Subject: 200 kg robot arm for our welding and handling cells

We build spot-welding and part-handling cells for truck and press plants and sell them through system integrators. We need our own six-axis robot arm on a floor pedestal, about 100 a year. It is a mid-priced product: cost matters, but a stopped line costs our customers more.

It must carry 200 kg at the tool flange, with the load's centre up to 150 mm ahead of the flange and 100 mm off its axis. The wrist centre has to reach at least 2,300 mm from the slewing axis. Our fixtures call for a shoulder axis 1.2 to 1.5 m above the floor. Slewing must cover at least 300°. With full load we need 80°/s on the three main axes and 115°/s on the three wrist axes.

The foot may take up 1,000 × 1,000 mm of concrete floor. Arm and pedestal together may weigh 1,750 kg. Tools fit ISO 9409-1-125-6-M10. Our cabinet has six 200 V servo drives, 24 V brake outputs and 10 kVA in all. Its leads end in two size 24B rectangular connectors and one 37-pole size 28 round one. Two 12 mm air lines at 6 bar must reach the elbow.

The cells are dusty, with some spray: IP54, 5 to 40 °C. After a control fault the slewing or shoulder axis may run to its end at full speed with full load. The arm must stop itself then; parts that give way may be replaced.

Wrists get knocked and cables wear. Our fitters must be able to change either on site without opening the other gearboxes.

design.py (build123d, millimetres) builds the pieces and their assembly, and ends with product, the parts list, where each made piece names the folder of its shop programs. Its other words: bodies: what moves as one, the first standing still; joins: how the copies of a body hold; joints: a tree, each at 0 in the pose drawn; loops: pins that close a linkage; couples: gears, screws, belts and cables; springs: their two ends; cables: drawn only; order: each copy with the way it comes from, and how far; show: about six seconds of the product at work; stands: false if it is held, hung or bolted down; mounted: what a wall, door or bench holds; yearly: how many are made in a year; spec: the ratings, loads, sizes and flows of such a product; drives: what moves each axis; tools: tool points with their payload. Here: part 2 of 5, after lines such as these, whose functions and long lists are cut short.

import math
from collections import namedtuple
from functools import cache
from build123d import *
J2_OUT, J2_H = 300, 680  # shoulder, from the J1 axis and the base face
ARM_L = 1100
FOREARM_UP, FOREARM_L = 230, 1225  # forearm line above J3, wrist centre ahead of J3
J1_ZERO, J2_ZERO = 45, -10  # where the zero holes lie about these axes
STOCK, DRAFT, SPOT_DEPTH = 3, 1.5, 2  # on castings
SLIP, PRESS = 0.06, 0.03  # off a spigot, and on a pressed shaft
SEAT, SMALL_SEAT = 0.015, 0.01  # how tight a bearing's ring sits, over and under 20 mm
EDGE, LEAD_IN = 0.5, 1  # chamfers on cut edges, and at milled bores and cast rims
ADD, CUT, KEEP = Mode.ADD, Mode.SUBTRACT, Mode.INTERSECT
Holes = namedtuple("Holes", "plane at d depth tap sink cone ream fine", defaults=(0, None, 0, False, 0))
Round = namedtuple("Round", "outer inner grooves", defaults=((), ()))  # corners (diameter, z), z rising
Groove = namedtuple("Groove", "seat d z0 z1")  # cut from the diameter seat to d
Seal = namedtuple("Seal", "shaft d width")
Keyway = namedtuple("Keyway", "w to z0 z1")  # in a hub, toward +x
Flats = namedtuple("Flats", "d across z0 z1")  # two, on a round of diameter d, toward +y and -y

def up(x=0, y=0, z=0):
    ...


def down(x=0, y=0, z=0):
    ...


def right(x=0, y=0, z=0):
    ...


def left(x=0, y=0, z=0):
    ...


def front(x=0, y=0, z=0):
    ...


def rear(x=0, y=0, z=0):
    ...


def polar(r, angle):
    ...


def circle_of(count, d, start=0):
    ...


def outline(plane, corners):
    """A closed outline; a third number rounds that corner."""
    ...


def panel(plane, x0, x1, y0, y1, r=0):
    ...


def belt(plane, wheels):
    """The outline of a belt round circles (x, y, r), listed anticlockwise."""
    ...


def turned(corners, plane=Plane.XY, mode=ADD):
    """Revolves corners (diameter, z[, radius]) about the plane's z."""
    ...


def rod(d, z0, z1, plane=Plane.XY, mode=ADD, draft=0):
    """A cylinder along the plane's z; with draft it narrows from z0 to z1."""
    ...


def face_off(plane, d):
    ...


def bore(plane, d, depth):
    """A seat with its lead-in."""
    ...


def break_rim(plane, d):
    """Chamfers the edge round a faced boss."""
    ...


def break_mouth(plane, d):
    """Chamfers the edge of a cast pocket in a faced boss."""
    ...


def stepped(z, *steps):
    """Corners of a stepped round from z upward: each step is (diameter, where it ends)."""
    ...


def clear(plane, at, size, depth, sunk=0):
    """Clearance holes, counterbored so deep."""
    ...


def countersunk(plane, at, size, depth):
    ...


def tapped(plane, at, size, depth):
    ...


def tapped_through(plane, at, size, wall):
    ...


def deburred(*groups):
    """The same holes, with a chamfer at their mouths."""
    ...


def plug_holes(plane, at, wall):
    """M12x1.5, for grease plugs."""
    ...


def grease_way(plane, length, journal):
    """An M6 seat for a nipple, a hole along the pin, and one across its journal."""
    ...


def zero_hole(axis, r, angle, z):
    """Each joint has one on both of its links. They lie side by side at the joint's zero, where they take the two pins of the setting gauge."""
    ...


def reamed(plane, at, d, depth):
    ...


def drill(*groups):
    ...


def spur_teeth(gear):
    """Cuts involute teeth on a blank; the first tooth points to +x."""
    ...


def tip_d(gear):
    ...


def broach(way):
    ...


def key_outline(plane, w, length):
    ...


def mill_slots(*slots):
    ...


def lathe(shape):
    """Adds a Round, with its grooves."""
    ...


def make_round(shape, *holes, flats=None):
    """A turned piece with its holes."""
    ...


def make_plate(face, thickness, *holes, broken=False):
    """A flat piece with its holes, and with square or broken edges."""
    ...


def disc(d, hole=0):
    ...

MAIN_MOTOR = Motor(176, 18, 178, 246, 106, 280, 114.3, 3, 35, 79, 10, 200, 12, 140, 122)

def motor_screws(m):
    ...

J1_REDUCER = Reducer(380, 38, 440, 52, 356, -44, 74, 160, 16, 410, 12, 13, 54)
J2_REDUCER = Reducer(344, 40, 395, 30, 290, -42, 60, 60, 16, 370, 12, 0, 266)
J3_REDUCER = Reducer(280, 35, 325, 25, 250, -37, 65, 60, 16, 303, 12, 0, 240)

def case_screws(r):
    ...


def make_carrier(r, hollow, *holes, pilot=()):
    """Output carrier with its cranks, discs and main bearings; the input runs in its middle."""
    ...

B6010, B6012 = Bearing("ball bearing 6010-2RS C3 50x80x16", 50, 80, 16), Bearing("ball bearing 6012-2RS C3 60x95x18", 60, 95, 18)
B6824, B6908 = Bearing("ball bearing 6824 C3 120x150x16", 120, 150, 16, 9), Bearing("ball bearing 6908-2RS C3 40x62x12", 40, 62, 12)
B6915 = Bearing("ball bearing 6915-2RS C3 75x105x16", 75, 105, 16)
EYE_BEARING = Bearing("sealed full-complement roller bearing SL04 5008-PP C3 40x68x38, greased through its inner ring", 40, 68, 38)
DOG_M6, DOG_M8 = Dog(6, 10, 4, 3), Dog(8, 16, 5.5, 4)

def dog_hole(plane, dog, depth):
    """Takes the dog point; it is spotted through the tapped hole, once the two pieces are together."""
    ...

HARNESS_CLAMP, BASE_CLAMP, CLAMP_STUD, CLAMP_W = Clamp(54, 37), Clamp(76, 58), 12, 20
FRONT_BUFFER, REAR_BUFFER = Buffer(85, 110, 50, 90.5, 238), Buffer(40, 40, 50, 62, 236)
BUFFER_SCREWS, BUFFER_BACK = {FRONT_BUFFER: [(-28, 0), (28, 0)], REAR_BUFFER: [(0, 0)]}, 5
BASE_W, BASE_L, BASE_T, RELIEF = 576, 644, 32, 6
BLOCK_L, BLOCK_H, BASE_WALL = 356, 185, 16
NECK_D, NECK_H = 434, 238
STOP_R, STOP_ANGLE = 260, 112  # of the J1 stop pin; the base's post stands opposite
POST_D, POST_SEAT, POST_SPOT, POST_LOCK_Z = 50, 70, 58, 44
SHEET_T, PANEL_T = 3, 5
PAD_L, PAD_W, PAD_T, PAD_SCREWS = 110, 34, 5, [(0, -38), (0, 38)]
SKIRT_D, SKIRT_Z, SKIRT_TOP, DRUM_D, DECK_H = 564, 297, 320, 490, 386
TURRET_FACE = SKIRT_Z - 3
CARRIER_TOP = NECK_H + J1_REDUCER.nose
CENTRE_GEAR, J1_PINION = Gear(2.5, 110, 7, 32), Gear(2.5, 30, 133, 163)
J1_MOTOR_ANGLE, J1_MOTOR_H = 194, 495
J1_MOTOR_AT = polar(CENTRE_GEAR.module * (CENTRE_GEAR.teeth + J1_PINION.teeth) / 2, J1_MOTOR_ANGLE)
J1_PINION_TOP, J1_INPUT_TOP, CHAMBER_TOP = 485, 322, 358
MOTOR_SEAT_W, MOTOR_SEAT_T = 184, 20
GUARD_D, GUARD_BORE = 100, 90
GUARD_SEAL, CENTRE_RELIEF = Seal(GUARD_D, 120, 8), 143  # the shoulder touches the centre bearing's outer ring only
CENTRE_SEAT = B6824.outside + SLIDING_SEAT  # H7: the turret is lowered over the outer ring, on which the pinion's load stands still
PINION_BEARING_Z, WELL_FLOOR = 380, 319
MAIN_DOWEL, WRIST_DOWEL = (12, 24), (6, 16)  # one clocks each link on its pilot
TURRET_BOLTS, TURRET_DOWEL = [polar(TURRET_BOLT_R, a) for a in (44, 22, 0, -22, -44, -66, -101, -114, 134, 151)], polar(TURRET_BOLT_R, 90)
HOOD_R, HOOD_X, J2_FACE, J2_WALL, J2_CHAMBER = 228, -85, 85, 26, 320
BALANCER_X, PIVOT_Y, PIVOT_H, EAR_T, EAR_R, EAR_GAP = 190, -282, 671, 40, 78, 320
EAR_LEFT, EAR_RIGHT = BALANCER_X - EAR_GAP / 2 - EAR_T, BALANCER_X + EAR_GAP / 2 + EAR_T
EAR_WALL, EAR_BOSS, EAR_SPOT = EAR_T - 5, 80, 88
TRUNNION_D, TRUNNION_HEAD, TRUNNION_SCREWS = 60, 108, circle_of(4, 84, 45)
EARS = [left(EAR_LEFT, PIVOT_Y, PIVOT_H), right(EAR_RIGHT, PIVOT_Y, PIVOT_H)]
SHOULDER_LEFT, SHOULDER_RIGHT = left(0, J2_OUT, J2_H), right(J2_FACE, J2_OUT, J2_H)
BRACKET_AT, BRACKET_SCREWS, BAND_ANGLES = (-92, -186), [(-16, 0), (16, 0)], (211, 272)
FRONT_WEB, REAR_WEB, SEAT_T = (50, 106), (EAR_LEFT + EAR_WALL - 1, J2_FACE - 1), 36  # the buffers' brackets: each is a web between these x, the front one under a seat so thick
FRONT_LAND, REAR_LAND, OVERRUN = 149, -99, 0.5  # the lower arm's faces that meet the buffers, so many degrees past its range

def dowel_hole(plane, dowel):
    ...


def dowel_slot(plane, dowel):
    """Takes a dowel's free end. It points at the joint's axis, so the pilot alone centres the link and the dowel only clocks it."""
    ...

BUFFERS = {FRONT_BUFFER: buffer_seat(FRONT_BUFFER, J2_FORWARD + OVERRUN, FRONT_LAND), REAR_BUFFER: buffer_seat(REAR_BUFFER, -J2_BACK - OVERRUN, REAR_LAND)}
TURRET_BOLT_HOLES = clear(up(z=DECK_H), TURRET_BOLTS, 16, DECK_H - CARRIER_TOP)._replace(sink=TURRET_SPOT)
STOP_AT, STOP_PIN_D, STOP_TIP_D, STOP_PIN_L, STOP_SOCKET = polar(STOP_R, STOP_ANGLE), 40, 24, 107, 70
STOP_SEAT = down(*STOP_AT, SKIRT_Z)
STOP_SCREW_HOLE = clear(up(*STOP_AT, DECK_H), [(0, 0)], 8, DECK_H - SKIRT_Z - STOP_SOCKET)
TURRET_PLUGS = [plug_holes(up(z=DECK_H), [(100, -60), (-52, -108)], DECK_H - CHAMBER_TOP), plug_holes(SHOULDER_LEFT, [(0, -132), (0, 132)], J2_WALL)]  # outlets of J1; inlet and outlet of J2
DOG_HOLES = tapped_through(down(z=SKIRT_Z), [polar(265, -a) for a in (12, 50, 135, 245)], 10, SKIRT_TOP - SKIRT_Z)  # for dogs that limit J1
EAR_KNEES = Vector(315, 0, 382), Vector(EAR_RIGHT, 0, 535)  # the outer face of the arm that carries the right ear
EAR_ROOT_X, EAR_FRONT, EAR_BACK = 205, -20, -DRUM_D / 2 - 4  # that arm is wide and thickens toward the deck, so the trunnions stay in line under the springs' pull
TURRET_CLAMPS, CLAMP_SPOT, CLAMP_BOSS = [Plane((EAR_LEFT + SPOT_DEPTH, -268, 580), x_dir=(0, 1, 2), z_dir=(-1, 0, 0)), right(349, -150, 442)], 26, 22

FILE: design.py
TURRET_SLOT = dowel_slot(down(*TURRET_DOWEL, CARRIER_TOP), MAIN_DOWEL)
# The clamp that turns the harness with the turret stands over the guard tube, on a lug
DECK_CLAMP, LUG_T = Plane((BASE_CLAMP.out, 0, 450), x_dir=(0, 0, 1), z_dir=(-1, 0, 0)), 18
TURRET_HOLES = [TURRET_BOLT_HOLES, STOP_SCREW_HOLE, *TURRET_PLUGS, *(tapped(seat, [(0, 0)], 8, CLAMP_STUD + 3) for seat in TURRET_CLAMPS), tapped_through(SHOULDER_LEFT, motor_screws(MAIN_MOTOR), 12, J2_WALL),
                tapped_through(up(*J1_MOTOR_AT, J1_MOTOR_H), motor_screws(MAIN_MOTOR), 12, MOTOR_SEAT_T),
                tapped(SHOULDER_RIGHT, case_screws(J2_REDUCER), 12, 24),
                *(tapped(ear, TRUNNION_SCREWS, 8, 18) for ear in EARS),
                *(tapped(seat, BUFFER_SCREWS[b], 6, 14) for b, seat in BUFFERS.items()), tapped_through(right(DECK_CLAMP.origin.X + LUG_T, 0, DECK_CLAMP.origin.Z), [(0, 0)], 8, LUG_T),
                zero_hole(up(), SKIRT_D / 2, J1_ZERO, SKIRT_Z + 8), zero_hole(SHOULDER_RIGHT, HOOD_R + 1, J2_ZERO, -18),
                tapped(up(*BRACKET_AT, DECK_H), BRACKET_SCREWS, 8, 16),
                *deburred(DOG_HOLES, Holes(left(EAR_LEFT + 4, J2_OUT, J2_H), [(-84, 252)], 12, EAR_T),
                          Holes(left(EAR_LEFT, -166, 568), [(0, 0)], 25, EAR_T + 1), tapped(left(EAR_LEFT, -65, 734), [(0, 0)], 10, 18))]


def motor_seat(z):
    return panel(up(*J1_MOTOR_AT, z), -MOTOR_SEAT_W / 2, MOTOR_SEAT_W / 2, -MOTOR_SEAT_W / 2, MOTOR_SEAT_W / 2, 14)


def turret_pockets():
    """Ribbed pockets in the shoulder's foot."""
    shoulder, under, roof = right(0, J2_OUT, J2_H), TURRET_FACE - 5, DECK_H - 26
    with BuildPart() as deck:
        turned([(386, under), (460, under), (455, roof, 8), (391, roof, 8)])
        for k in range(1, 7):
            extrude(panel(up(z=under).rotated((0, 0, J1_MOTOR_ANGLE + 360 * k / 7)), 180, 240, -8, 8), roof - under + 1, taper=-2, mode=CUT)
        rod(128, roof + 1, under - 1, up(*J1_MOTOR_AT), CUT, 2)
        extrude(panel(up(z=SKIRT_TOP + 6), -88, 88, 250, 360, 12), 38)
    with BuildPart() as foot:
        for x in (HOOD_X - 25, 5):
            extrude(outline(right(x), [(124, DECK_H + 6, 10), (346, DECK_H + 6, 10), (420, 500), (124, 580)]), J2_FACE)
        rod(2 * HOOD_R + 10, 2 * HOOD_X, 2 * J2_FACE, shoulder, CUT)
    return [deck.part, foot.part]


def on_seat(b, out, above=0):
    """(y, z) of a point so far out from the middle of a buffer's seat, and so far above it."""
    point = BUFFERS[b].from_local_coords((0, out, above))
    return point.Y, point.Z


def front_bracket():
    """Carries the front buffer on the shoulder's ring, its foot and the deck, and reaches under the J2 reducer's flange. Its seat blends into the ring."""
    b, (y, z) = FRONT_BUFFER, on_seat(FRONT_BUFFER, FRONT_BUFFER.length / 2)
    top, left_side = [on_seat(b, -104, 70), on_seat(b, -74, 40), (*on_seat(b, -114), 21), (y, z), (y, z - SEAT_T, 12)], FRONT_WEB[0] - 16
    with BuildPart() as part:
        extrude(outline(right(FRONT_WEB[0]), [*top, (410, 346, 40), (308, 346), (308, DECK_H), (380, 520)]), FRONT_WEB[1] - FRONT_WEB[0])
        extrude(outline(right(left_side), [*top, (*on_seat(b, -130, -SEAT_T - 10), 20), on_seat(b, -170, 10)]), b.x + b.w / 2 - left_side)
        rod(J2_REDUCER.flange + 16, STOCK, 2 * J2_FACE, SHOULDER_RIGHT, CUT)
    return part.part


def rear_bracket():
    """Carries the rear buffer in the corner between the ring and the left wall, clear of the balancer's cap. Its whole side is cast to the wall."""
    b, (y, z) = REAR_BUFFER, on_seat(REAR_BUFFER, REAR_BUFFER.length / 2 + 1)
    with BuildPart() as part:
        extrude(outline(right(REAR_WEB[0]), [(84, 690), (*on_seat(b, -58), 12), (y, z), (y, z - 80, 30), (104, 500), (150, 540)]), REAR_WEB[1] - REAR_WEB[0])
    return part.part


@cache
def turret_pattern():
    shoulder = right(0, J2_OUT, J2_H)
    with BuildPart() as part:
        # skirt, drum and the two shelves
        turned([(0, TURRET_FACE - STOCK), (416, TURRET_FACE - STOCK), (428, SKIRT_Z), (SKIRT_D, SKIRT_Z), (SKIRT_D - 1.5, SKIRT_TOP - 1, 7),
                (DRUM_D + 3, SKIRT_TOP + 1, 8), (DRUM_D, DECK_H, 8), (0, DECK_H)])
        extrude(outline(right(-110), [(150, 330), (236, 330), (380, 362, 6), (380, DECK_H, 6), (150, DECK_H)]), 220)
        extrude(outline(rear(y=EAR_FRONT), [(0, 312), (175, 312, 30), *((p.X, p.Z, 30) for p in EAR_KNEES), (EAR_RIGHT, 560), (EAR_RIGHT - EAR_WALL, 560),
                                      (EAR_RIGHT - EAR_WALL, 535, 40), (EAR_ROOT_X, DECK_H, 40), (0, DECK_H)]), EAR_FRONT - EAR_BACK)
        # stand of the J1 motor
        turned([(0, DECK_H - 1), (140, DECK_H - 1), (140, DECK_H), (126, DECK_H + 7), (126, J1_MOTOR_H - 27), (140, J1_MOTOR_H - MOTOR_SEAT_T), (0, J1_MOTOR_H - MOTOR_SEAT_T)], up(*J1_MOTOR_AT))
        extrude(motor_seat(J1_MOTOR_H - MOTOR_SEAT_T), MOTOR_SEAT_T + STOCK)
        # shoulder housing, its foot and its lifting lug
        turned([(0, HOOD_X), (2 * HOOD_R - 4, HOOD_X, 7), (2 * HOOD_R + 2, J2_FACE + STOCK, 3), (0, J2_FACE + STOCK)], shoulder)
        extrude(outline(right(HOOD_X + 6), [(100, DECK_H - 1), (366, DECK_H - 1), (470, 540), (100, 640)]), J2_FACE - HOOD_X - 14)
        extrude(outline(shoulder.offset(EAR_LEFT + 4), [(38, 200), (44, 280, 8), (100, 282, 16), (196, 190, 16), (180, 120)]), EAR_T - 6)
        add(turret_pockets(), mode=CUT)
        extrude(panel(up(*STOP_AT, SKIRT_Z).rotated((0, 0, STOP_ANGLE)), -28, 34, -50, 50, 28), DECK_H - SKIRT_Z)  # round the stop pin's socket
        # the raised band on the deck's rim, under the cable bracket
        band = Plane(Rot(0, 0, BAND_ANGLES[0]) * rear().location)
        revolve(panel(band, DRUM_D / 2 - 12, DRUM_D / 2 + 6, DECK_H - 30, DECK_H), Axis.Z, BAND_ANGLES[1] - BAND_ANGLES[0])
        # the wall that carries the left ear, and the right ear
        extrude(outline(right(EAR_LEFT), [(150, DECK_H - 1), (150, 842), (20, 782, 200), (-170, 756, 200), (PIVOT_Y - EAR_R + 8, 756, 60),
                                          (PIVOT_Y - EAR_R - 2, 630, 80), (-DRUM_D / 2 - 2, 470, 120), (-DRUM_D / 2 + 2, DECK_H - 1)]), EAR_WALL)
        extrude(outline(right(EAR_RIGHT - EAR_WALL), [(EAR_FRONT, 559), (EAR_BACK, 559), (PIVOT_Y - EAR_R - 2, 630, 70), (PIVOT_Y - EAR_R + 8, 756, 60), (-220, 756, 80)]), EAR_WALL)
        for ear in EARS:
            rod(TRUNNION_HEAD + 10, -5, STOCK, ear)
            rod(EAR_BOSS, -EAR_T - STOCK, -5, ear)
        rod(CLAMP_BOSS, -CLAMP_STUD, STOCK, TURRET_CLAMPS[1])
        add([front_bracket(), rear_bracket()])
        extrude(outline(right(DECK_CLAMP.origin.X), [(-24, DECK_H - 1), (24, DECK_H - 1), (14, DECK_CLAMP.origin.Z + 14, 10), (-14, DECK_CLAMP.origin.Z + 14, 10)]), LUG_T)
        # hood round the J2 motor, reducer pocket and the harness's arch
        turned([(0, HOOD_X - 1), (2 * HOOD_R - 38, HOOD_X - 1), (2 * HOOD_R - 84, -STOCK, 30), (0, -STOCK)], shoulder, CUT)
        turned([(0, J2_WALL), (J2_CHAMBER, J2_WALL, 8), (J2_CHAMBER + 2, 42), (J2_REDUCER.spigot - 2 * STOCK - 2, 43 + STOCK), (J2_REDUCER.spigot - 2 * STOCK, J2_FACE + STOCK), (0, J2_FACE + STOCK)], shoulder, CUT)
        rod(MAIN_MOTOR.spigot - 2 * STOCK, -STOCK, J2_WALL, shoulder, CUT)
        extrude(outline(right(EAR_LEFT - 1), [(-64, DECK_H), (64, DECK_H), (64, 590, 56), (-64, 590, 56)]), EAR_WALL + 2, mode=CUT)
    return part.part


@cache
def turret_core():
    """Gear chamber, bearing seat and the pinion's well."""
    cast = 2 * STOCK
    with BuildPart() as part:
        turned([(0, TURRET_FACE - STOCK), *stepped(TURRET_FACE - STOCK, (J1_REDUCER.carrier - cast, CARRIER_TOP - STOCK), (tip_d(CENTRE_GEAR) + 12, CHAMBER_TOP),
                                                   (GUARD_SEAL.d - cast - 14, DECK_H)), (0, DECK_H)])
        lower, upper, top = B6012.outside - cast, B6012.outside + cast, PINION_BEARING_Z + B6012.width
        turned([(0, WELL_FLOOR), (lower, WELL_FLOOR, 4), (lower, top - 6), (upper, top + 14), (upper, J1_MOTOR_H + STOCK), (0, J1_MOTOR_H + STOCK)], up(*J1_MOTOR_AT))
    return part.part


def make_turret():
    with BuildPart() as part:
        add(turret_pattern())
        add(turret_core(), mode=CUT)
        face_off(down(z=TURRET_FACE), 440)
        bore(down(z=TURRET_FACE), J1_REDUCER.carrier, CARRIER_TOP - TURRET_FACE)
        bore(down(z=CHAMBER_TOP), CENTRE_SEAT, B6824.width)
        rod(CENTRE_RELIEF, CHAMBER_TOP, CHAMBER_TOP + B6824.width + 1, mode=CUT)
        bore(down(z=CHAMBER_TOP + B6824.width + 1), GUARD_SEAL.d, GUARD_SEAL.width)
        bore(STOP_SEAT, STOP_PIN_D, STOP_SOCKET)
        rod(B6012.outside, PINION_BEARING_Z - 1, J1_MOTOR_H, up(*J1_MOTOR_AT), CUT)
        rod(GUARD_D + 6, CHAMBER_TOP, DECK_H, mode=CUT)
        extrude(panel(up(*J1_MOTOR_AT, J1_MOTOR_H), -100, 100, -100, 100), STOCK, mode=CUT)
        chamfer(part.faces().filter_by(Plane.XY).filter_by_position(Axis.Z, J1_MOTOR_H - 1, J1_MOTOR_H + 1)[0].outer_wire().edges(), EDGE)
        bore(up(*J1_MOTOR_AT, J1_MOTOR_H), MAIN_MOTOR.spigot, 5)
        face_off(SHOULDER_LEFT, 296)
        bore(SHOULDER_LEFT, MAIN_MOTOR.spigot, J2_WALL)
        face_off(SHOULDER_RIGHT, J2_REDUCER.flange + 8)
        bore(SHOULDER_RIGHT, J2_REDUCER.spigot, J2_REDUCER.depth + 2)
        for ear in EARS:
            face_off(ear, TRUNNION_HEAD + 12)
            rod(EAR_SPOT, -EAR_T, -EAR_T - 2 * STOCK, ear, CUT)
            bore(ear, TRUNNION_D, EAR_T)
        for seat in TURRET_CLAMPS:
            face_off(seat, CLAMP_SPOT)
        mill_slots(TURRET_SLOT)
        drill(*TURRET_HOLES)
    return part.part


GUARD_SCREWS, CENTRE_GEAR_SCREWS = circle_of(4, 130, 45), circle_of(6, 141)
J1_CARRIER_THREADS = [tapped(up(z=J1_REDUCER.nose), TURRET_BOLTS, 16, 38), tapped(down(z=J1_REDUCER.back), GUARD_SCREWS, 6, 14)]
J1_INPUT_THREADS = [tapped(up(z=J1_INPUT_TOP - NECK_H), CENTRE_GEAR_SCREWS, 8, 16)]


def make_j1_carrier():
    return make_carrier(J1_REDUCER, (GUARD_D + SLIP, J1_REDUCER.core + 0.1), *J1_CARRIER_THREADS, dowel_hole(up(*TURRET_DOWEL, J1_REDUCER.nose), MAIN_DOWEL))


def make_j1_input():
    """The reducer's hollow centre shaft."""
    return make_round(Round(stepped(4.05, (J1_REDUCER.core + 8, 15.95), (J1_REDUCER.core, J1_INPUT_TOP - NECK_H)), stepped(4.05, (GUARD_D + 6, J1_INPUT_TOP - NECK_H))), *J1_INPUT_THREADS)


# z = 0 is the gear's lower edge
CENTRE_GEAR_Z = J1_INPUT_TOP - 4
CENTRE_GEAR_BLANK = Round([(180, 0), (180, CENTRE_GEAR.z0), (tip_d(CENTRE_GEAR), CENTRE_GEAR.z0), (tip_d(CENTRE_GEAR), CENTRE_GEAR.z1),
                           *stepped(CENTRE_GEAR.z1, (125, CHAMBER_TOP - CENTRE_GEAR_Z), (B6824.d + SEAT, CHAMBER_TOP + B6824.width - 1 - CENTRE_GEAR_Z))],
                          stepped(0, (J1_REDUCER.core + SLIP, 4), (GUARD_D + 6, CHAMBER_TOP + B6824.width - 1 - CENTRE_GEAR_Z)))
CENTRE_GEAR_HOLES = clear(up(z=CENTRE_GEAR.z1), CENTRE_GEAR_SCREWS, 8, CENTRE_GEAR.z1 - 4, 10)


def make_spur(blank, gear, *holes, way=None):
    with BuildPart() as part:
        lathe(blank)
        spur_teeth(gear)
        if way:
            broach(way)
        drill(*holes)
    return part.part


def make_centre_gear():
    return make_spur(CENTRE_GEAR_BLANK, CENTRE_GEAR, CENTRE_GEAR_HOLES)


J1_PINION_HUB, J1_SHOULDER = B6012.d - 1, J1_PINION_TOP - PINION_BEARING_Z
J1_PINION_BLANK = Round(stepped(0, (J1_PINION_HUB, J1_SHOULDER - B6012.width), (B6012.d + SEAT, J1_SHOULDER), (67, J1_PINION.z0), (tip_d(J1_PINION), J1_PINION.z1)),
                        stepped(0, (MAIN_MOTOR.shaft, 70), (44, J1_PINION.z1)))
J1_PINION_WAY = Keyway(MAIN_MOTOR.key, MAIN_MOTOR.shaft / 2 + 3.3, 0, 70)
J1_PINION_SET = tapped_through(left(-J1_PINION_HUB / 2, 0, 30), [(0, 0)], 8, 12)


def make_j1_pinion():
    """Keyed to the motor's shaft and locked by a set screw. Its own bearing, 28 mm above the teeth, takes their 1.3 kN off the motor."""
    return make_spur(J1_PINION_BLANK, J1_PINION, J1_PINION_SET, way=J1_PINION_WAY)


GUARD_Z, GUARD_TOP = NECK_H + J1_REDUCER.back - 6, DECK_H + 4
GUARD_TUBE = Round(stepped(0, (146, 6), (GUARD_D, GUARD_TOP - GUARD_Z)), stepped(0, (GUARD_BORE, GUARD_TOP - GUARD_Z)))
GUARD_HOLES = clear(down(), GUARD_SCREWS, 6, 6)


def make_guard_tube():
    """Turns with the turret and keeps the harness off the gears."""
    return make_round(GUARD_TUBE, GUARD_HOLES)


GUARD_BUSH_T, GUARD_BUSH_L = 4, 24


def make_guard_bush():
    """Its round mouth keeps the leads off the tube's edge."""
    bore, rim, out = GUARD_BORE - 2 * GUARD_BUSH_T, GUARD_BORE + 16, GUARD_BORE + 0.1
    with BuildPart() as part:
        turned([(bore, -10, 9), (rim, -10), (rim, 0), (out, 0), (out, GUARD_BUSH_L - 2), (out - 1, GUARD_BUSH_L), (bore, GUARD_BUSH_L, 2)])
    return part.part


# Diameter of each lead, and its radius and angle in the bundle
POWER_WAYS = {"J1": (14, 28, 180), "J2": (14, 24, 77), "J3": (14, 0, 283), "J4": (11, 14, 126), "J5": (11, 14, 180), "J6": (11, 14, 234)}
ENCODER_WAYS = {"J1": (7, 23.5, 108), "J2": (7, 24, 47), "J3": (7, 12, 77), "J4": (7, 21, 153), "J5": (7, 21, 207), "J6": (7, 12, 283)}
HOSE_WAYS = [(12, 14.5, 28), (12, 14.5, 332)]
ALL_WAYS = [*POWER_WAYS.values(), *ENCODER_WAYS.values(), *HOSE_WAYS]
ARM_WAYS = [ways[axis] for ways in (POWER_WAYS, ENCODER_WAYS) for axis in ("J3", "J4", "J5", "J6")] + HOSE_WAYS
# Rubber discs with a hole for each lead. Every hole is slit to the rim, so the finished loom is laid in from the side, with its plugs on.
# Each disc is 2 mm larger than what closes round it: that shuts the slits, and the holes grip their leads.
Insert = namedtuple("Insert", "d ways")
HARNESS_SEAL, BASE_INSERT, HARNESS_INSERT = Insert(GUARD_BORE + 2, ALL_WAYS), Insert(BASE_CLAMP.bore + 2, ALL_WAYS), Insert(HARNESS_CLAMP.bore + 2, ARM_WAYS)
SLIT = 0.15


def insert_face(insert):
    return disc(insert.d) - [Pos(*polar(r, angle)) * disc(d) for d, r, angle in insert.ways]


def insert_slits(insert):
    """The angle of each slit, and the radius at which it starts."""
    return {angle: r for _, r, angle in sorted(insert.ways, key=lambda w: -w[1])}


def make_insert(insert):
    with BuildPart() as part:
        extrude(insert_face(insert), CLAMP_W)
        for angle, r in insert_slits(insert).items():
            extrude(panel(Plane.XY.rotated((0, 0, angle)), r, insert.d, -SLIT / 2, SLIT / 2), CLAMP_W, mode=CUT)
    return part.part


def make_harness_seal():
    """In the guard tube's mouth, it keeps dust and spray out of the base."""
    return make_insert(HARNESS_SEAL)


def make_base_insert():
    return make_insert(BASE_INSERT)


def make_harness_insert():
    return make_insert(HARNESS_INSERT)


# Pin and post are tempered to 30 HRC, yield at 750 MPa, and taper so that they bend along their lengths; J1's peak torque, 30 kN on them, leaves both straight.
# In a crash at full speed the loaded arm, the centre gear and the rotor bring 5.4 kJ. Each then bends 23 degrees, with 13% of strain at the most (the steel bears 17),
# while the turret runs on 54 mm against 105 kN
STOP_PIN = Round([*stepped(-STOP_SOCKET, (STOP_PIN_D - SLIP / 2, 2)), (32, 48), *stepped(72, (STOP_TIP_D, STOP_PIN_L))])
STOP_PIN_THREAD = tapped(down(z=-STOP_SOCKET), [(0, 0)], 8, 19)
POST_FLATS = Flats(34, 20, BLOCK_H, BLOCK_H + 40)
STOP_POST = Round([*stepped(RELIEF + 1, (POST_D - SLIP, POST_SEAT), (POST_SPOT - 3, POST_SEAT + 4)), (46, POST_SEAT + 10), *stepped(POST_SEAT + 86, (POST_FLATS.d, POST_FLATS.z1))])
POST_LOCK = dog_hole(right(POST_D / 2, 0, POST_LOCK_Z), DOG_M8, 5)  # keeps its flats toward the pin


def make_stop_pin():
    return make_round(STOP_PIN, STOP_PIN_THREAD)


def make_stop_post():
    return make_round(STOP_POST, POST_LOCK, flats=POST_FLATS)


BRACKET_W, BRACKET_FOOT, BRACKET_H, BRACKET_TIES = 56, 34, 72, [(-16, 58), (16, 58), (-16, 34), (16, 34)]
BRACKET_HOLES = clear(up(z=SHEET_T), BRACKET_SCREWS, 8, SHEET_T)


def make_cable_bracket():
    """A spare angle, with holes for the ties of a tool's own leads."""
    back = BRACKET_FOOT - 12
    with BuildPart() as part:
        extrude(outline(right(-BRACKET_W / 2), [(-12, 0), (back, 0, 2 * SHEET_T), (back, BRACKET_H), (back - SHEET_T, BRACKET_H), (back - SHEET_T, SHEET_T, SHEET_T), (-12, SHEET_T)]), BRACKET_W)
        drill(BRACKET_HOLES, Holes(rear(y=back - SHEET_T), BRACKET_TIES, 7, SHEET_T + 1))
    return part.part


# ================================================================ lower arm: origin on J2 at x = 0, z along the arm
ARM_RIGHT, ARM_PARTING, ARM_WALL = 300, BALANCER_X, 13
HUB_R, HUB_X, HUB_FLOOR, RIB_X, RIB_RIGHT = 160, 137, 178, 36, 96
HEAD_R, HEAD_X, HEAD_RECESS, HEAD_FLOOR = 185, ARM_PARTING, 242, 274
POCKET_D, ARM_BOLTS, ARM_BOLT_FACE, ARM_DOWEL = 252, circle_of(12, 180, 15), 208, (90, 0)
J3_MOTOR_X, J3_FACE = 106, 185
J2_OUTPUT, J3_OUTPUT = J2_FACE + J2_REDUCER.nose, J3_FACE + J3_REDUCER.nose
CRANK_R, CRANK_BOSS, CLEVIS_GAP, CLEVIS_RIGHT, CRANK_PIN = 200, 50, 56, 245, (EYE_BEARING.d, 46)
CRANK_SCREWS = circle_of(3, 60, 180)
COVER_D, COVER_SCREWS = 300, circle_of(6, 280)
WINDOWS, WINDOW_W, WINDOW_L = [(18, 370), (-12, 800)], 84, 150  # for the harness, in the right face
# along the arm, left face, rear, front, radius of the rear left edge
ARM_ROWS = [(30, 45, -140, 146, 30), (130, 45, -122, 149, 30), (236, 45, -94, 148, 30), (340, 55, -96, 138, 27), (450, 72, -106, 122, 17),
            (580, 94, -110, 106, 14), (710, 115, -116, 98, 14), (830, 129, -130, 101, 14), (950, 133, -158, 128, 14), (1060, 133, -172, 160, 14)]
LUG_Y, LUG_Z = -150, (836, 876)  # the lug under the elbow
ARM_HOLLOW = 12  # the rear face dips so far toward its middle, and leaves the balancer room while the rear buffer gives
HUB_FACES = [right(ARM_RIGHT), right(ARM_RIGHT, 0, ARM_L)]
CRANK_FACE = right(CLEVIS_RIGHT, -CRANK_R, 0)
ARM_BOLT_HOLES = [clear(right(HUB_FLOOR), ARM_BOLTS, 16, HUB_FLOOR - J2_OUTPUT), clear(right(HEAD_FLOOR, 0, ARM_L), ARM_BOLTS, 16, HEAD_FLOOR - J3_OUTPUT)]
ARM_CLAMPS = [Plane((ARM_RIGHT - STOCK, y, z), x_dir=(0, 0, 1), z_dir=(1, 0, 0)) for y, z in ((14, 235), (-14, 896))]
# Countersunk threads for a tool's dress pack, in the sloping left face: x, z, thread, places
DRESS_PACK = [(128.5, 830, 8, [(-18, 0)]), (127.5, 830, 8, [(18, -12)]), (130.5, 830, 8, [(22, 42), (44, 36), (84, 28)]), (131.5, 830, 8, [(25, 59), (63, 59)]),
              (50, 315, 8, [(-116, -9)]), (52, 315, 8, [(-78, 7)]), (46.5, 270, 6, [(-69, -3), (-41, 2)])]
ARM_HOLES = [*ARM_BOLT_HOLES, *(tapped_through(seat, [(0, 0)], 8, ARM_WALL + 3) for seat in ARM_CLAMPS), *(tapped(face, COVER_SCREWS, 6, 12) for face in HUB_FACES), tapped(CRANK_FACE, CRANK_SCREWS, 6, 14),
             *(tapped_through(left(x, 0, z), at, size, ARM_WALL + 4)._replace(cone=size + 3) for x, z, size, at in DRESS_PACK),
             zero_hole(right(), HUB_R + 1.5, J2_ZERO, HUB_X + 18), zero_hole(right(z=ARM_L), HEAD_R + 1, 90, HEAD_X + 15)]
ARM_SLOTS = [dowel_slot(Plane((x, ARM_DOWEL[0], z), x_dir=(0, 0, 1), z_dir=(-1, 0, 0)), MAIN_DOWEL) for x, z in ((J2_OUTPUT, 0), (J3_OUTPUT, ARM_L))]


def arm_hollow(z):
    """Deepest at a fifth of the beam's length; it runs out toward the elbow."""
    share = (z - ARM_ROWS[0][0]) / (ARM_ROWS[-1][0] - ARM_ROWS[0][0])
    return ARM_HOLLOW * share / 0.2 * ((1 - share) / 0.8) ** 4


def arm_beam(wall=0):
    """Box beam lofted through ARM_ROWS; front and rear lean in from the parting."""
    lean, sections = math.tan(math.radians(1.2)), []
    for z, x0, y0, y1, r in ARM_ROWS:
        x0, x1, y0, y1, small = x0 + wall, ARM_RIGHT - STOCK - wall, y0 + wall, y1 - wall, 14 - wall / 2
        a, b = lean * (ARM_PARTING - x0), lean * (x1 - ARM_PARTING)
        sections.append(outline(up(z=z), [(ARM_PARTING, y0 + arm_hollow(z)), (x1, y0 + b, small), (x1, y1 - b, small), (ARM_PARTING, y1), (x0, y1 - a, small), (x0, y0 + a, r - wall / 2)]))
    return Solid.make_loft([s.outer_wire() for s in sections])


def arm_lugs():
    """The lands that meet J2's buffers, the rear one on a rib that runs out along the left face and blends into the rear one; a pad beside it, and a lug under the elbow."""
    with BuildPart() as rib:
        extrude(outline(right(HUB_X), [(REAR_LAND, 190), (-54, 190), (-54, 345, 60), (-68, 432, 12), (REAR_LAND, 432, 12)]), RIB_X - HUB_X, taper=1)
        extrude(outline(up(z=180), [(RIB_RIGHT, REAR_LAND), (HUB_X + 1, REAR_LAND + 13), (HUB_X + 1, REAR_LAND - 1), (RIB_RIGHT, REAR_LAND - 1)]), 260, mode=CUT)
        extrude(outline(rear(), [(30, 300), (35, 300), (74, 440), (30, 440)]), 120, mode=CUT)
    with BuildPart() as lugs:
        extrude(panel(right(ARM_PARTING), 110, FRONT_LAND + 0.9, 180, 295, 5), 52 - ARM_PARTING, taper=1)
        extrude(panel(right(62), -66, -10, 278, 326, 6), -22, taper=5)
        for x in (142, ARM_PARTING + 12):
            extrude(panel(right(ARM_PARTING), LUG_Y, -110, *LUG_Z, 8), x - ARM_PARTING, taper=3)
    return [rib.part, lugs.part]


@cache
def arm_pattern():
    hub, head = right(), right(z=ARM_L)
    with BuildPart() as part:
        add(arm_beam())
        add(arm_lugs())
        # the beam reaches over the turret's ring and up to the elbow's
        extrude(outline(rear(y=200), [(0, 0), (HUB_X + 5, 0), (HUB_X + 5, 150), (44, 212), (0, 213)]), 400, mode=CUT)
        rod(2 * HOOD_R + 18, 30, HUB_X + 5, hub, CUT, DRAFT)
        extrude(outline(rear(y=200), [(100, ARM_L), (100, 850), (HEAD_X, 1000), (HEAD_X, ARM_L)]), 400, mode=CUT)
        rod(2 * HEAD_R - 4, 100, HEAD_X, head, CUT, DRAFT)
        rod(2 * HUB_R + 4, ARM_PARTING, ARM_RIGHT + STOCK, hub, draft=1)
        rod(2 * HUB_R + 4, ARM_PARTING, HUB_X, hub, draft=1)
        turned([(0, HEAD_X), (2 * HEAD_R + 2, HEAD_X), (2 * HEAD_R - 2, ARM_RIGHT + STOCK, 14), (0, ARM_RIGHT + STOCK)], head)
        crank = belt(right(ARM_PARTING), [(-CRANK_R, 0, CRANK_BOSS), (-60, 0, 90)])
        extrude(crank, CLEVIS_RIGHT + STOCK - ARM_PARTING, taper=DRAFT)
        extrude(crank, HUB_X + 1 - ARM_PARTING, taper=DRAFT)
        # pockets for the bolts, and for the reducers
        for plane, floor in ((hub, HUB_FLOOR), (head, HEAD_FLOOR)):
            turned([(0, floor + STOCK), (POCKET_D - 5, floor + STOCK, 8), (POCKET_D, ARM_RIGHT + STOCK), (0, ARM_RIGHT + STOCK)], plane, CUT)
        rod(J2_REDUCER.carrier - 2 * STOCK, HUB_X, J2_OUTPUT - STOCK, hub, CUT, 3)
        turned([(0, HEAD_X), (J3_REDUCER.flange + 15, HEAD_X), (J3_REDUCER.flange + 9, HEAD_FLOOR - 4, 8), (284, HEAD_FLOOR - 4, 8), (281, HEAD_RECESS),
                (J3_REDUCER.carrier - 2 * STOCK, HEAD_RECESS), (J3_REDUCER.carrier - 2 * STOCK - 1, J3_OUTPUT - STOCK), (0, J3_OUTPUT - STOCK)], head, CUT)
        rod(130, J2_OUTPUT - STOCK, J2_OUTPUT + 8, hub, CUT, 20)
        rod(130, J3_OUTPUT - STOCK, J3_OUTPUT + 6, head, CUT, 20)
    return part.part


def arm_window(y, z, x):
    return key_outline(right(x, y, z), WINDOW_W, WINDOW_L)


@cache
def arm_core():
    """The beam's hollow, open through the two windows."""
    with BuildPart() as part:
        add(arm_beam(ARM_WALL))
        rod(2 * (HOOD_R + 12 + ARM_WALL), 0, HUB_X + 5 + ARM_WALL, right(), CUT)
        rod(POCKET_D + 44, 0, 2 * ARM_RIGHT, right(), CUT)
        rod(2 * (HEAD_R + ARM_WALL), 0, 2 * ARM_RIGHT, right(z=ARM_L), CUT)
        extrude(panel(rear(y=200), 0, 2 * ARM_RIGHT, 0, 115), 400, mode=CUT)
        extrude(panel(rear(y=200), 0, HUB_X + 5 + ARM_WALL, 0, 232), 400, mode=CUT)
        for y0, y1 in ((FRONT_LAND - 34, 200), (-200, REAR_LAND + 34)):  # thick walls behind the buffers' lands
            extrude(panel(right(), y0, y1, 200, 294, 10), HUB_X + 5 + ARM_WALL, mode=CUT)
        extrude(outline(rear(y=200), [(115, ARM_L), (115, 850), (HEAD_X - 20, 940), (2 * ARM_RIGHT, 940), (2 * ARM_RIGHT, ARM_L)]), 400, mode=CUT)
        for y, z in WINDOWS:
            extrude(arm_window(y, z, ARM_RIGHT - 30), 30)
    return part.part


@cache
def clevis_core():
    with BuildPart() as part:
        extrude(panel(right(BALANCER_X - CLEVIS_GAP / 2), -CRANK_R - CRANK_BOSS - 4, -110, -100, 100), CLEVIS_GAP)
        rod(2 * (CRANK_R - CRANK_BOSS), 0, ARM_RIGHT, right(), CUT)
    return part.part


def make_lower_arm():
    with BuildPart() as part:
        add(arm_pattern())
        add([arm_core(), clevis_core()], mode=CUT)
        for face, floor in zip(HUB_FACES, (HUB_FLOOR, HEAD_FLOOR)):
            face_off(face, 2 * HEAD_R + 10)
            face_off(face.offset(floor - ARM_RIGHT), ARM_BOLT_FACE)
            break_mouth(face, POCKET_D)
        break_rim(HUB_FACES[0], 2 * HUB_R)
        bore(left(HUB_X), J2_REDUCER.carrier, J2_OUTPUT - HUB_X)
        bore(left(HEAD_RECESS, 0, ARM_L), J3_REDUCER.carrier, J3_OUTPUT - HEAD_RECESS)
        face_off(CRANK_FACE, 74)
        bore(CRANK_FACE, CRANK_PIN[1], CLEVIS_RIGHT - BALANCER_X)
        rod(CRANK_PIN[0], HUB_X - CLEVIS_RIGHT - 1, 0, CRANK_FACE, CUT)
        mill_slots(*ARM_SLOTS)
        drill(*ARM_HOLES)
    return part.part


COVER_HOLES = clear(up(z=SHEET_T), COVER_SCREWS, 6, SHEET_T)


@cache
def make_hub_cover():
    return make_plate(disc(COVER_D), SHEET_T, COVER_HOLES)


def output_threads(r):
    return [tapped(up(z=r.nose), ARM_BOLTS, 16, 32)]


def make_arm_carrier(r):
    return make_carrier(r, None, *output_threads(r), dowel_hole(up(*ARM_DOWEL, r.nose), MAIN_DOWEL))


# ================================================================ balancer: z along the rod; the can's origin is its pivot, the rod's is the crank pin
CAN_D, CAN_BORE, CAN_BACK, CAN_FLOOR, CAN_FRONT, CAN_HOLE = 290, 254, -220, -204, 245, 76
BOSS_X, BOSS_D, BUSH_D, JOURNAL_D = EAR_GAP / 2 - 4, 90, 60, 50
CAP_SCREWS, CAN_LID_SCREWS, CAN_LID_D = circle_of(12, 272, 15), circle_of(4, 124, 45), 180
CAN_BOSSES = [left(-BOSS_X), right(BOSS_X)]
CAN_JACKS = circle_of(2, 124)  # two M12 screws put in here push the piston, and free the eye for fitting or changing the balancer
CAN_HOLES = [tapped(up(z=CAN_FRONT), CAP_SCREWS, 8, 20), *(tapped_through(down(z=CAN_BACK), at, size, CAN_FLOOR - CAN_BACK) for at, size in ((CAN_LID_SCREWS, 6), (CAN_JACKS, 12)))]

@cache
def can_pattern():
    with BuildPart() as part:
        turned([(0, CAN_BACK - STOCK), (CAN_LID_D + 14, CAN_BACK - STOCK), (CAN_D, CAN_BACK, 38), (CAN_D, CAN_FRONT + STOCK), (0, CAN_FRONT + STOCK)])
        for boss in CAN_BOSSES:
            turned([(0, -30), (120, -30), (BOSS_D, STOCK), (0, STOCK)], boss)
        for x in (-100, 100):  # feet to stand it on
            rod(32, 90, CAN_D / 2 - 2, front(x, 0, -66), draft=3)
    return part.part


@cache
def can_core():
    with BuildPart() as part:
        turned([(0, CAN_BACK - STOCK), (CAN_HOLE - 2 * STOCK, CAN_BACK - STOCK), (CAN_HOLE - 2 * STOCK, CAN_FLOOR), (CAN_BORE, CAN_FLOOR, 20),
                (CAN_BORE, CAN_FRONT - 30), (CAN_BORE - 4, CAN_FRONT - 12), (CAN_BORE - 4, CAN_FRONT + STOCK), (0, CAN_FRONT + STOCK)])
    return part.part


def make_can():
    with BuildPart() as part:
        add(can_pattern())
        add(can_core(), mode=CUT)
        face_off(up(z=CAN_FRONT), CAN_D + 10)
        bore(up(z=CAN_FRONT), CAN_BORE, 32)
        face_off(down(z=CAN_BACK), CAN_D)
        bore(down(z=CAN_BACK), CAN_HOLE, CAN_FLOOR - CAN_BACK)
        for boss in CAN_BOSSES:
            face_off(boss, 100)
            bore(boss, BUSH_D, 34)
        drill(*CAN_HOLES)
    return part.part


# Four nested springs on stepped seats: outside diameter, wire, active coils, and how far each is squeezed as it stands.
# They pull 14 kN with the arm upright and 34 kN with it fully forward, which takes 6.6 of the 10.3 kN m at J2.
# With the full load held level, 4.7 kN m at the most is left to J2's drive, at 30 degrees: 87% of its rating, 21 N m at the motor with losses.
# With the load's centre 300 mm off the flange it is 5.3 kN m. At full stroke the wires have 750 to 850 MPa (Wahl), and 32 mm of gaps or more between the coils.
SPRINGS, SPRING_STEP = [(248, 23, 6.25, 150), (196, 18, 8, 185), (154, 15, 9.5, 140), (118, 12, 12, 120)], 4
SPRING_PILOTS = [d - 2 * wire - 3 for d, wire, *_ in SPRINGS]
ROD_D, ROD_BORE, ROD_THREAD, GUIDE_D, GUIDE_L = 50, 31, (45, 2), 30, 295
CAP_SEAT, CAP_RIM, CAP_NOSE, ROD_BUSH_D = CAN_FRONT - 4, CAN_FRONT + 14, CAN_FRONT + 30, 60
CAP_FOOT = CAP_SEAT - len(SPRINGS) * SPRING_STEP
CAN_CAP = Round([*stepped(CAP_FOOT, *((d, CAP_FOOT + SPRING_STEP * (k + 1)) for k, d in enumerate(SPRING_PILOTS[::-1])), (CAN_BORE - 0.2, CAN_FRONT), (CAN_D, CAP_RIM)),
                 (240, CAP_RIM), (110, CAP_NOSE)], stepped(CAP_FOOT, (ROD_BUSH_D, CAP_NOSE)))
CAP_HOLES = clear(up(z=CAP_RIM), CAP_SCREWS, 8, CAP_RIM - CAN_FRONT, 4)
WIPER = Seal(ROD_D, ROD_BUSH_D, 7)
ROD_BUSH = Round(stepped(CAP_FOOT - 5, (75, CAP_FOOT), (ROD_BUSH_D + 2 * PRESS, CAP_FOOT + 35)), stepped(CAP_FOOT - 5, (ROD_D + 0.12, CAP_FOOT + 35)))
CAN_LID_T, GUIDE_FOOT = 7, CAN_BACK - 2
CAN_LID = Round([(CAN_LID_D - 5, CAN_BACK - CAN_LID_T), (CAN_LID_D, CAN_BACK - CAN_LID_T + 2.5), (CAN_LID_D, CAN_BACK), *stepped(CAN_BACK, (CAN_HOLE - SLIP, CAN_FLOOR))],
                stepped(CAN_BACK - CAN_LID_T, (0, GUIDE_FOOT), (GUIDE_D - 2, CAN_FLOOR)))
CAN_LID_HOLES = countersunk(down(z=CAN_BACK - CAN_LID_T), CAN_LID_SCREWS, 6, CAN_LID_T)
CAN_LID_JACKS = clear(down(z=CAN_BACK - CAN_LID_T), CAN_JACKS, 12, CAN_LID_T)
GUIDE_ROD = Round(stepped(GUIDE_FOOT + 1, (GUIDE_D - 2 + 2 * PRESS, CAN_FLOOR), (GUIDE_D, GUIDE_FOOT + GUIDE_L)))
PISTON_BACK, PISTON_T, ROD_END = -582, 14, -60
PISTON_SEAT = PISTON_BACK + PISTON_T
PISTON_TOP, PISTON_HUB = PISTON_BACK + 66, 72
PISTON = Round([(216, PISTON_BACK), (240, PISTON_BACK + 8), (240, PISTON_SEAT),
                *stepped(PISTON_SEAT, *((d, PISTON_SEAT + SPRING_STEP * (k + 1)) for k, d in enumerate(SPRING_PILOTS)), (PISTON_HUB, PISTON_TOP))],
               stepped(PISTON_BACK, (ROD_THREAD[0], PISTON_TOP)))
# A pin spanner draws the piston tight on the rod's shoulder
LOCK_Z = PISTON_TOP - 16
PISTON_LOCKS = [tapped_through(side(0, s * PISTON_HUB / 2, LOCK_Z), [(0, 0)], 8, 15) for s, side in ((1, front), (-1, rear))]
ROD_LOCKS = [dog_hole(side(0, s * ROD_THREAD[0] / 2, LOCK_Z), DOG_M8, 8) for s, side in ((1, front), (-1, rear))]
SPANNER_HOLES = Holes(down(z=PISTON_BACK), circle_of(2, 90, 90), 10, 10)
GUIDE_BUSH_D, GUIDE_BUSH_L = 36, 40
# The eye is screwed into the rod and drawn up on its end with 400 N m. That is 55 kN, so the joint stays shut under the springs' 34 kN,
# which is 37 MPa in the thread's core. Two dog-point screws then enter holes in its pilot and lock it.
EYE_THREAD, EYE_PILOT = (36, 2), 37
EYE_PILOT_END, EYE_RELIEF_END, EYE_END = ROD_END - 16, ROD_END - 21, ROD_END - 55
EYE_CORE, SOCKET_END = round(EYE_THREAD[0] - 1.08 * EYE_THREAD[1], 1), EYE_END - 4
BALANCER_ROD = Round(stepped(PISTON_BACK, (ROD_THREAD[0], PISTON_TOP - 5), (ROD_THREAD[0] - 3, PISTON_TOP), (ROD_D, ROD_END)),
                     stepped(PISTON_BACK, (GUIDE_BUSH_D, PISTON_BACK + GUIDE_BUSH_L), (ROD_BORE, SOCKET_END - 5), (EYE_CORE, SOCKET_END), (EYE_THREAD[0], EYE_PILOT_END - 1), (EYE_PILOT, ROD_END)))
ROD_FLATS = Flats(ROD_D, 46, ROD_END - 26, ROD_END - 4)
EYE_SHANK = Round(stepped(EYE_END, (EYE_THREAD[0], EYE_RELIEF_END), (EYE_THREAD[0] - 3, EYE_PILOT_END), (EYE_PILOT - 2 * SLIP, ROD_END + 2)))
EYE_LOCK_Z = ROD_END - 8
SOCKET_LOCKS = [tapped_through(side(s * ROD_D / 2, 0, EYE_LOCK_Z), [(0, 0)], 6, 7) for s, side in ((1, right), (-1, left))]
EYE_LOCKS = [dog_hole(side(s * EYE_PILOT / 2, 0, EYE_LOCK_Z), DOG_M6, 4) for s, side in ((1, right), (-1, left))]
GUIDE_BUSH = Round(stepped(PISTON_BACK, (GUIDE_BUSH_D + 2 * PRESS, PISTON_BACK + GUIDE_BUSH_L)), stepped(PISTON_BACK, (GUIDE_D + 0.12, PISTON_BACK + GUIDE_BUSH_L)))
EYE_R, EYE_W, EYE_BORE = 47, 48, EYE_BEARING.outside - PRESS
TRUNNION_T, TRUNNION_BUSH_L = 10, 30
CAN_END_PLAY = 0.6  # of the can's bushes between the two trunnions' shoulders
JOURNAL_TOP, JOURNAL_CORD = -EAR_T - 1, 2
JOURNAL_FEED, JOURNAL_RING = JOURNAL_TOP - 14, Groove(JOURNAL_D, 46.8, JOURNAL_TOP - 4.2, JOURNAL_TOP - 1.5)  # the grease groove, and that of the O-ring
TRUNNION = Round(stepped(JOURNAL_TOP - TRUNNION_BUSH_L, (JOURNAL_D - SLIP / 2, JOURNAL_TOP + CAN_END_PLAY / 2), (TRUNNION_D - SLIP / 2, 0), (TRUNNION_HEAD, TRUNNION_T)),
                 grooves=[Groove(JOURNAL_D, JOURNAL_D - 2, JOURNAL_FEED - 2.5, JOURNAL_FEED + 2.5), JOURNAL_RING])
TRUNNION_HOLES = countersunk(up(z=TRUNNION_T), TRUNNION_SCREWS, 8, TRUNNION_T)
TRUNNION_GREASE = grease_way(up(z=TRUNNION_T), TRUNNION_T - JOURNAL_FEED, JOURNAL_D)
# Pressing closes the bush's bore by 0.05, which leaves 0.1 of running clearance; it bears 11 MPa at full stroke.
TRUNNION_BUSH = Round(stepped(3 - TRUNNION_BUSH_L, (BUSH_D + 2 * PRESS, 0), (72, 3)), stepped(3 - TRUNNION_BUSH_L, (JOURNAL_D + 0.12, 3)))
CRANK_PIN_T, EYE_SPACER = 6, (40.2, 48, 8.5)  # the spacer, faced to suit the cast gap, locates the bearing's inner ring
CRANK_PIN_GREASE = grease_way(up(z=CRANK_PIN_T), CRANK_PIN_T + CLEVIS_RIGHT - BALANCER_X, CRANK_PIN[0])
CRANK_PIN_SHAPE = Round(stepped(HUB_X + 2 - CLEVIS_RIGHT, (CRANK_PIN[0] - SLIP / 2, BALANCER_X + EYE_BEARING.width / 2 - CLEVIS_RIGHT), (CRANK_PIN[1] - SLIP / 2, 0), (72, CRANK_PIN_T)))
CRANK_PIN_HOLES = clear(up(z=CRANK_PIN_T), CRANK_SCREWS, 6, CRANK_PIN_T)


def eye_outline(plane):
    """As it is milled out, before the shank is turned."""
    return belt(plane, [(0, 0, EYE_R), (-14, EYE_END + 4, 5), (14, EYE_END + 4, 5)])


def make_rod_eye():
    with BuildPart() as part:
        extrude(eye_outline(right(-EYE_W / 2)), EYE_W)
        rod(4 * EYE_R, ROD_END, 2 * EYE_END, mode=CUT)
        lathe(EYE_SHANK)
        bore(right(EYE_W / 2), EYE_BORE, EYE_W / 2 + EYE_BEARING.width / 2)
        rod(EYE_BEARING.outside - 5, -EYE_W, 0, right(), CUT)
        drill(*EYE_LOCKS)
    return part.part


def make_can_cap():
    return make_round(CAN_CAP, CAP_HOLES)


def make_can_lid():
    return make_round(CAN_LID, CAN_LID_HOLES, CAN_LID_JACKS)


def make_rod_bush():
    return make_round(ROD_BUSH)


def make_guide_rod():
    return make_round(GUIDE_ROD)


def make_guide_bush():
    return make_round(GUIDE_BUSH)


def make_piston():
    return make_round(PISTON, *PISTON_LOCKS, SPANNER_HOLES)


def make_balancer_rod():
    return make_round(BALANCER_ROD, *SOCKET_LOCKS, *ROD_LOCKS, flats=ROD_FLATS)


@cache
def make_trunnion():
    return make_round(TRUNNION, TRUNNION_HOLES, *TRUNNION_GREASE)


@cache
def make_trunnion_bush():
    return make_round(TRUNNION_BUSH)


def make_crank_pin():
    return make_round(CRANK_PIN_SHAPE, CRANK_PIN_HOLES, *CRANK_PIN_GREASE)


def spring_length(k):
    return CAP_SEAT - PISTON_SEAT - CRANK_SPAN.length - 2 * SPRING_STEP * k


def make_spring(k):
    d, wire, *_ = SPRINGS[k]
    return make_plate(disc(d, d - 2 * wire), spring_length(k))


# ================================================================ elbow housing: origin on J3 at x = 0, y along the forearm
ELBOW_R, ELBOW_PARTING, ELBOW_RIGHT, BLOCK_LEFT, J3_WALL = 175, 112, 120, -122, 24
GEARBOX_W, PLATE_Y, GEARBOX_Y, CHAMBER_Y, FOREARM_Y = 276, 125, 145, 219, 245
GEARBOX_BLEND = [(GEARBOX_Y - 10, 26), (FOREARM_Y + 10, 84)]  # its upper left edge rounds off toward the forearm: y, radius
WHEEL_TEETH, PINION_TEETH, WRIST_MODULE = 60, 36, 2
MOTOR_ANGLES = {"J4": 225, "J5": 135, "J6": 45}  # seen from behind, about the forearm
WRIST_MOTORS = {axis: polar(WRIST_MODULE * (WHEEL_TEETH + PINION_TEETH) / 2, angle) for axis, angle in MOTOR_ANGLES.items()}
PLATE_SCREWS, PLATE_DOWELS = [(0, 127), (-127, 0), (14, -126), (77, -42), (106, 1)], [(-127, 36), (46, -92)]
FOREARM_SCREWS, FOREARM_FLANGE = circle_of(12, 210, 15), 236
FOREARM_WASHER = (10.5, 25, 4)  # spreads a screw's 45 kN to 115 MPa on the aluminium
GEARBOX_BACK, GEARBOX_FRONT = rear(0, GEARBOX_Y, FOREARM_UP), front(0, FOREARM_Y, FOREARM_UP)
ELBOW_LEFT, ELBOW_FACE = left(J3_MOTOR_X), right(J3_FACE)
CORE_HOLE = (200, -56, 48)  # y, z and diameter of the hole in the right wall by which the pocket's core is held
POCKET_RIGHT, POCKET_ROOF, HAUNCH_X = 88, 72, 166  # the haunch leads the forearm's side loads from the gearbox straight into the J3 ring
FOREARM_DOWEL = 102  # above the forearm's axis
HARNESS_HOLE, GROMMET_D = front(50, FOREARM_Y + 5, 30), 62
ELBOW_PADS = [Plane((BLOCK_LEFT, 186, z), x_dir=(0, 0, 1), z_dir=(-1, 0, 0)) for z in (36, -54)]
ELBOW_PLUGS = [plug_holes(left(-GEARBOX_W / 2, 178, FOREARM_UP), [(0, 70), (0, -66)], 22), plug_holes(ELBOW_LEFT, [(-50, 108), (20, 112)], J3_WALL)]
MANIFOLD_AT, MANIFOLD_W, MANIFOLD_L, MANIFOLD_PORTS, MANIFOLD_SCREWS = (-66, 138), 24, 48, (88, 68), [(0, -13), (0, 13)]
MANIFOLD_SEAT = Plane((J3_MOTOR_X - STOCK, *MANIFOLD_AT), x_dir=(0, 1, 0), z_dir=(-1, 0, 0))
J3_MOTOR_HOLES, FOREARM_SCREW_HOLES = tapped_through(ELBOW_LEFT, motor_screws(MAIN_MOTOR), 12, J3_WALL), tapped_through(GEARBOX_FRONT, FOREARM_SCREWS, 10, FOREARM_Y - CHAMBER_Y)
ELBOW_SLOT = dowel_slot(front(0, FOREARM_Y, FOREARM_UP + FOREARM_DOWEL), WRIST_DOWEL)
ELBOW_HOLES = [J3_MOTOR_HOLES, FOREARM_SCREW_HOLES, *ELBOW_PLUGS, tapped(MANIFOLD_SEAT, MANIFOLD_SCREWS, 5, 10), tapped(ELBOW_FACE, case_screws(J3_REDUCER), 12, 24),
               tapped(GEARBOX_BACK, PLATE_SCREWS, 8, 18), reamed(GEARBOX_BACK, PLATE_DOWELS, 8, 12),
               zero_hole(ELBOW_FACE, ELBOW_R, 90, -15),
               *(tapped_through(pad, PAD_SCREWS, 6, 15) for pad in ELBOW_PADS)]


def motor_plate_outline(plane, inset=0):
    """The gearbox's rim, stepped back where it passes the J3 ring."""
    h = GEARBOX_W / 2 - inset
    return outline(plane, [(-h, -h, 30), (30 - inset, -h, 20), (88 - inset, inset - 70, 20), (88 - inset, inset - 10, 3 + inset / 2), (h, inset - 10, 10 + inset), (h, h, 30), (-h, h, 30)])


@cache
def elbow_pattern():
    parting, half = right(ELBOW_PARTING), GEARBOX_W / 2
    with BuildPart() as gearbox:
        side = panel(parting, GEARBOX_Y - 7, FOREARM_Y + 7, FOREARM_UP - half - 4, FOREARM_UP + half + 4, 6)
        extrude(side, -half - ELBOW_PARTING, taper=1)
        extrude(side, half - ELBOW_PARTING, taper=1)
        loft([outline(rear(0, y, FOREARM_UP), [(-half, -half - 8, 34), (half, -half - 8, 20), (half, half + 5, 20), (-half, half + 1, r)]) for y, r in GEARBOX_BLEND], ruled=True, mode=KEEP)
    with BuildPart() as part:
        add(gearbox.part)
        block = outline(parting, [(PLATE_Y - 3, -158, 12), (FOREARM_Y + 6, -112, 12), (FOREARM_Y + 6, 120), (GEARBOX_Y - 6, 120), (GEARBOX_Y - 6, 88), (PLATE_Y - 3, 88)])
        extrude(block, BLOCK_LEFT - ELBOW_PARTING, taper=1)
        extrude(block, ELBOW_RIGHT - ELBOW_PARTING, taper=1)
        web = outline(parting, [(0, 1 - ELBOW_R), (140, -150), (150, 204), (50, 204, 60), (-66, 160)])
        extrude(web, J3_MOTOR_X - STOCK - ELBOW_PARTING, taper=DRAFT)
        extrude(web, ELBOW_RIGHT - ELBOW_PARTING, taper=DRAFT)
        haunch = outline(parting, [(10, 160), (120, 92), (FOREARM_Y - 10, 92, 16), (FOREARM_Y - 10, 150, 30), (170, 202, 30), (62, 202, 50)])
        extrude(haunch, HAUNCH_X - ELBOW_PARTING, taper=3)
        turned([(0, J3_MOTOR_X - STOCK), (2 * ELBOW_R, J3_MOTOR_X - STOCK, 5), (2 * ELBOW_R + 2, ELBOW_PARTING), (2 * ELBOW_R - 1, J3_FACE + STOCK), (0, J3_FACE + STOCK)], right())
        turned([(0, J3_MOTOR_X + J3_WALL), (256, J3_MOTOR_X + J3_WALL, 8), (258, 147), (J3_REDUCER.spigot - 2 * STOCK - 2, 148 + STOCK),
                (J3_REDUCER.spigot - 2 * STOCK, J3_FACE + STOCK), (0, J3_FACE + STOCK)], right(), CUT)
        turned([(0, J3_MOTOR_X - STOCK), (110, J3_MOTOR_X - STOCK), (108, ELBOW_PARTING), (110, J3_MOTOR_X + J3_WALL), (0, J3_MOTOR_X + J3_WALL)], right(), CUT)
    return part.part


@cache
def gearbox_core():
    with BuildPart() as part:
        extrude(motor_plate_outline(rear(0, CHAMBER_Y, FOREARM_UP), 22), CHAMBER_Y - GEARBOX_Y + 8)
        extrude(panel(rear(0, CHAMBER_Y, FOREARM_UP), 0, GEARBOX_W / 2 - 22, 22 - GEARBOX_W / 2, 0, 14), CHAMBER_Y - GEARBOX_Y - 28)
        rod(90, CHAMBER_Y - FOREARM_Y - 1, 8, GEARBOX_FRONT)
    return part.part


@cache
def elbow_core():
    """The pocket ahead of the J3 motor."""
    y, z, d = CORE_HOLE
    with BuildPart() as part:
        extrude(outline(right(BLOCK_LEFT), [(PLATE_Y - 4, -142), (FOREARM_Y - 14, -101, 12), (FOREARM_Y - 14, POCKET_ROOF + 1, 12), (PLATE_Y - 4, POCKET_ROOF + 1)]), ELBOW_RIGHT - BLOCK_LEFT)
        extrude(panel(rear(y=FOREARM_Y), BLOCK_LEFT + 15, POCKET_RIGHT, -180, POCKET_ROOF, 24), FOREARM_Y, mode=KEEP)
        rod(d, POCKET_RIGHT - 5, ELBOW_RIGHT, right(0, y, z))
    return part.part


def make_elbow_housing():
    with BuildPart() as part:
        add(elbow_pattern())
        add([gearbox_core(), elbow_core()], mode=CUT)
        face_off(ELBOW_FACE, 2 * ELBOW_R + 10)
        bore(ELBOW_FACE, J3_REDUCER.spigot, J3_REDUCER.depth + 2)
        extrude(panel(ELBOW_LEFT, -92, 92, -92, 124, 10), STOCK, mode=CUT)
        bore(ELBOW_LEFT, MAIN_MOTOR.spigot, J3_WALL)
        extrude(gearbox_seat(GEARBOX_BACK), 3 * STOCK, mode=CUT)
        face_off(GEARBOX_FRONT, FOREARM_FLANGE + 8)
        bore(GEARBOX_FRONT, B6915.outside, B6915.width + 4)
        rod(96, CHAMBER_Y - FOREARM_Y, 0, GEARBOX_FRONT, CUT)
        rod(GROMMET_D, -21, STOCK, HARNESS_HOLE, CUT)
        mill_slots(ELBOW_SLOT)
        drill(*ELBOW_HOLES)
    return part.part
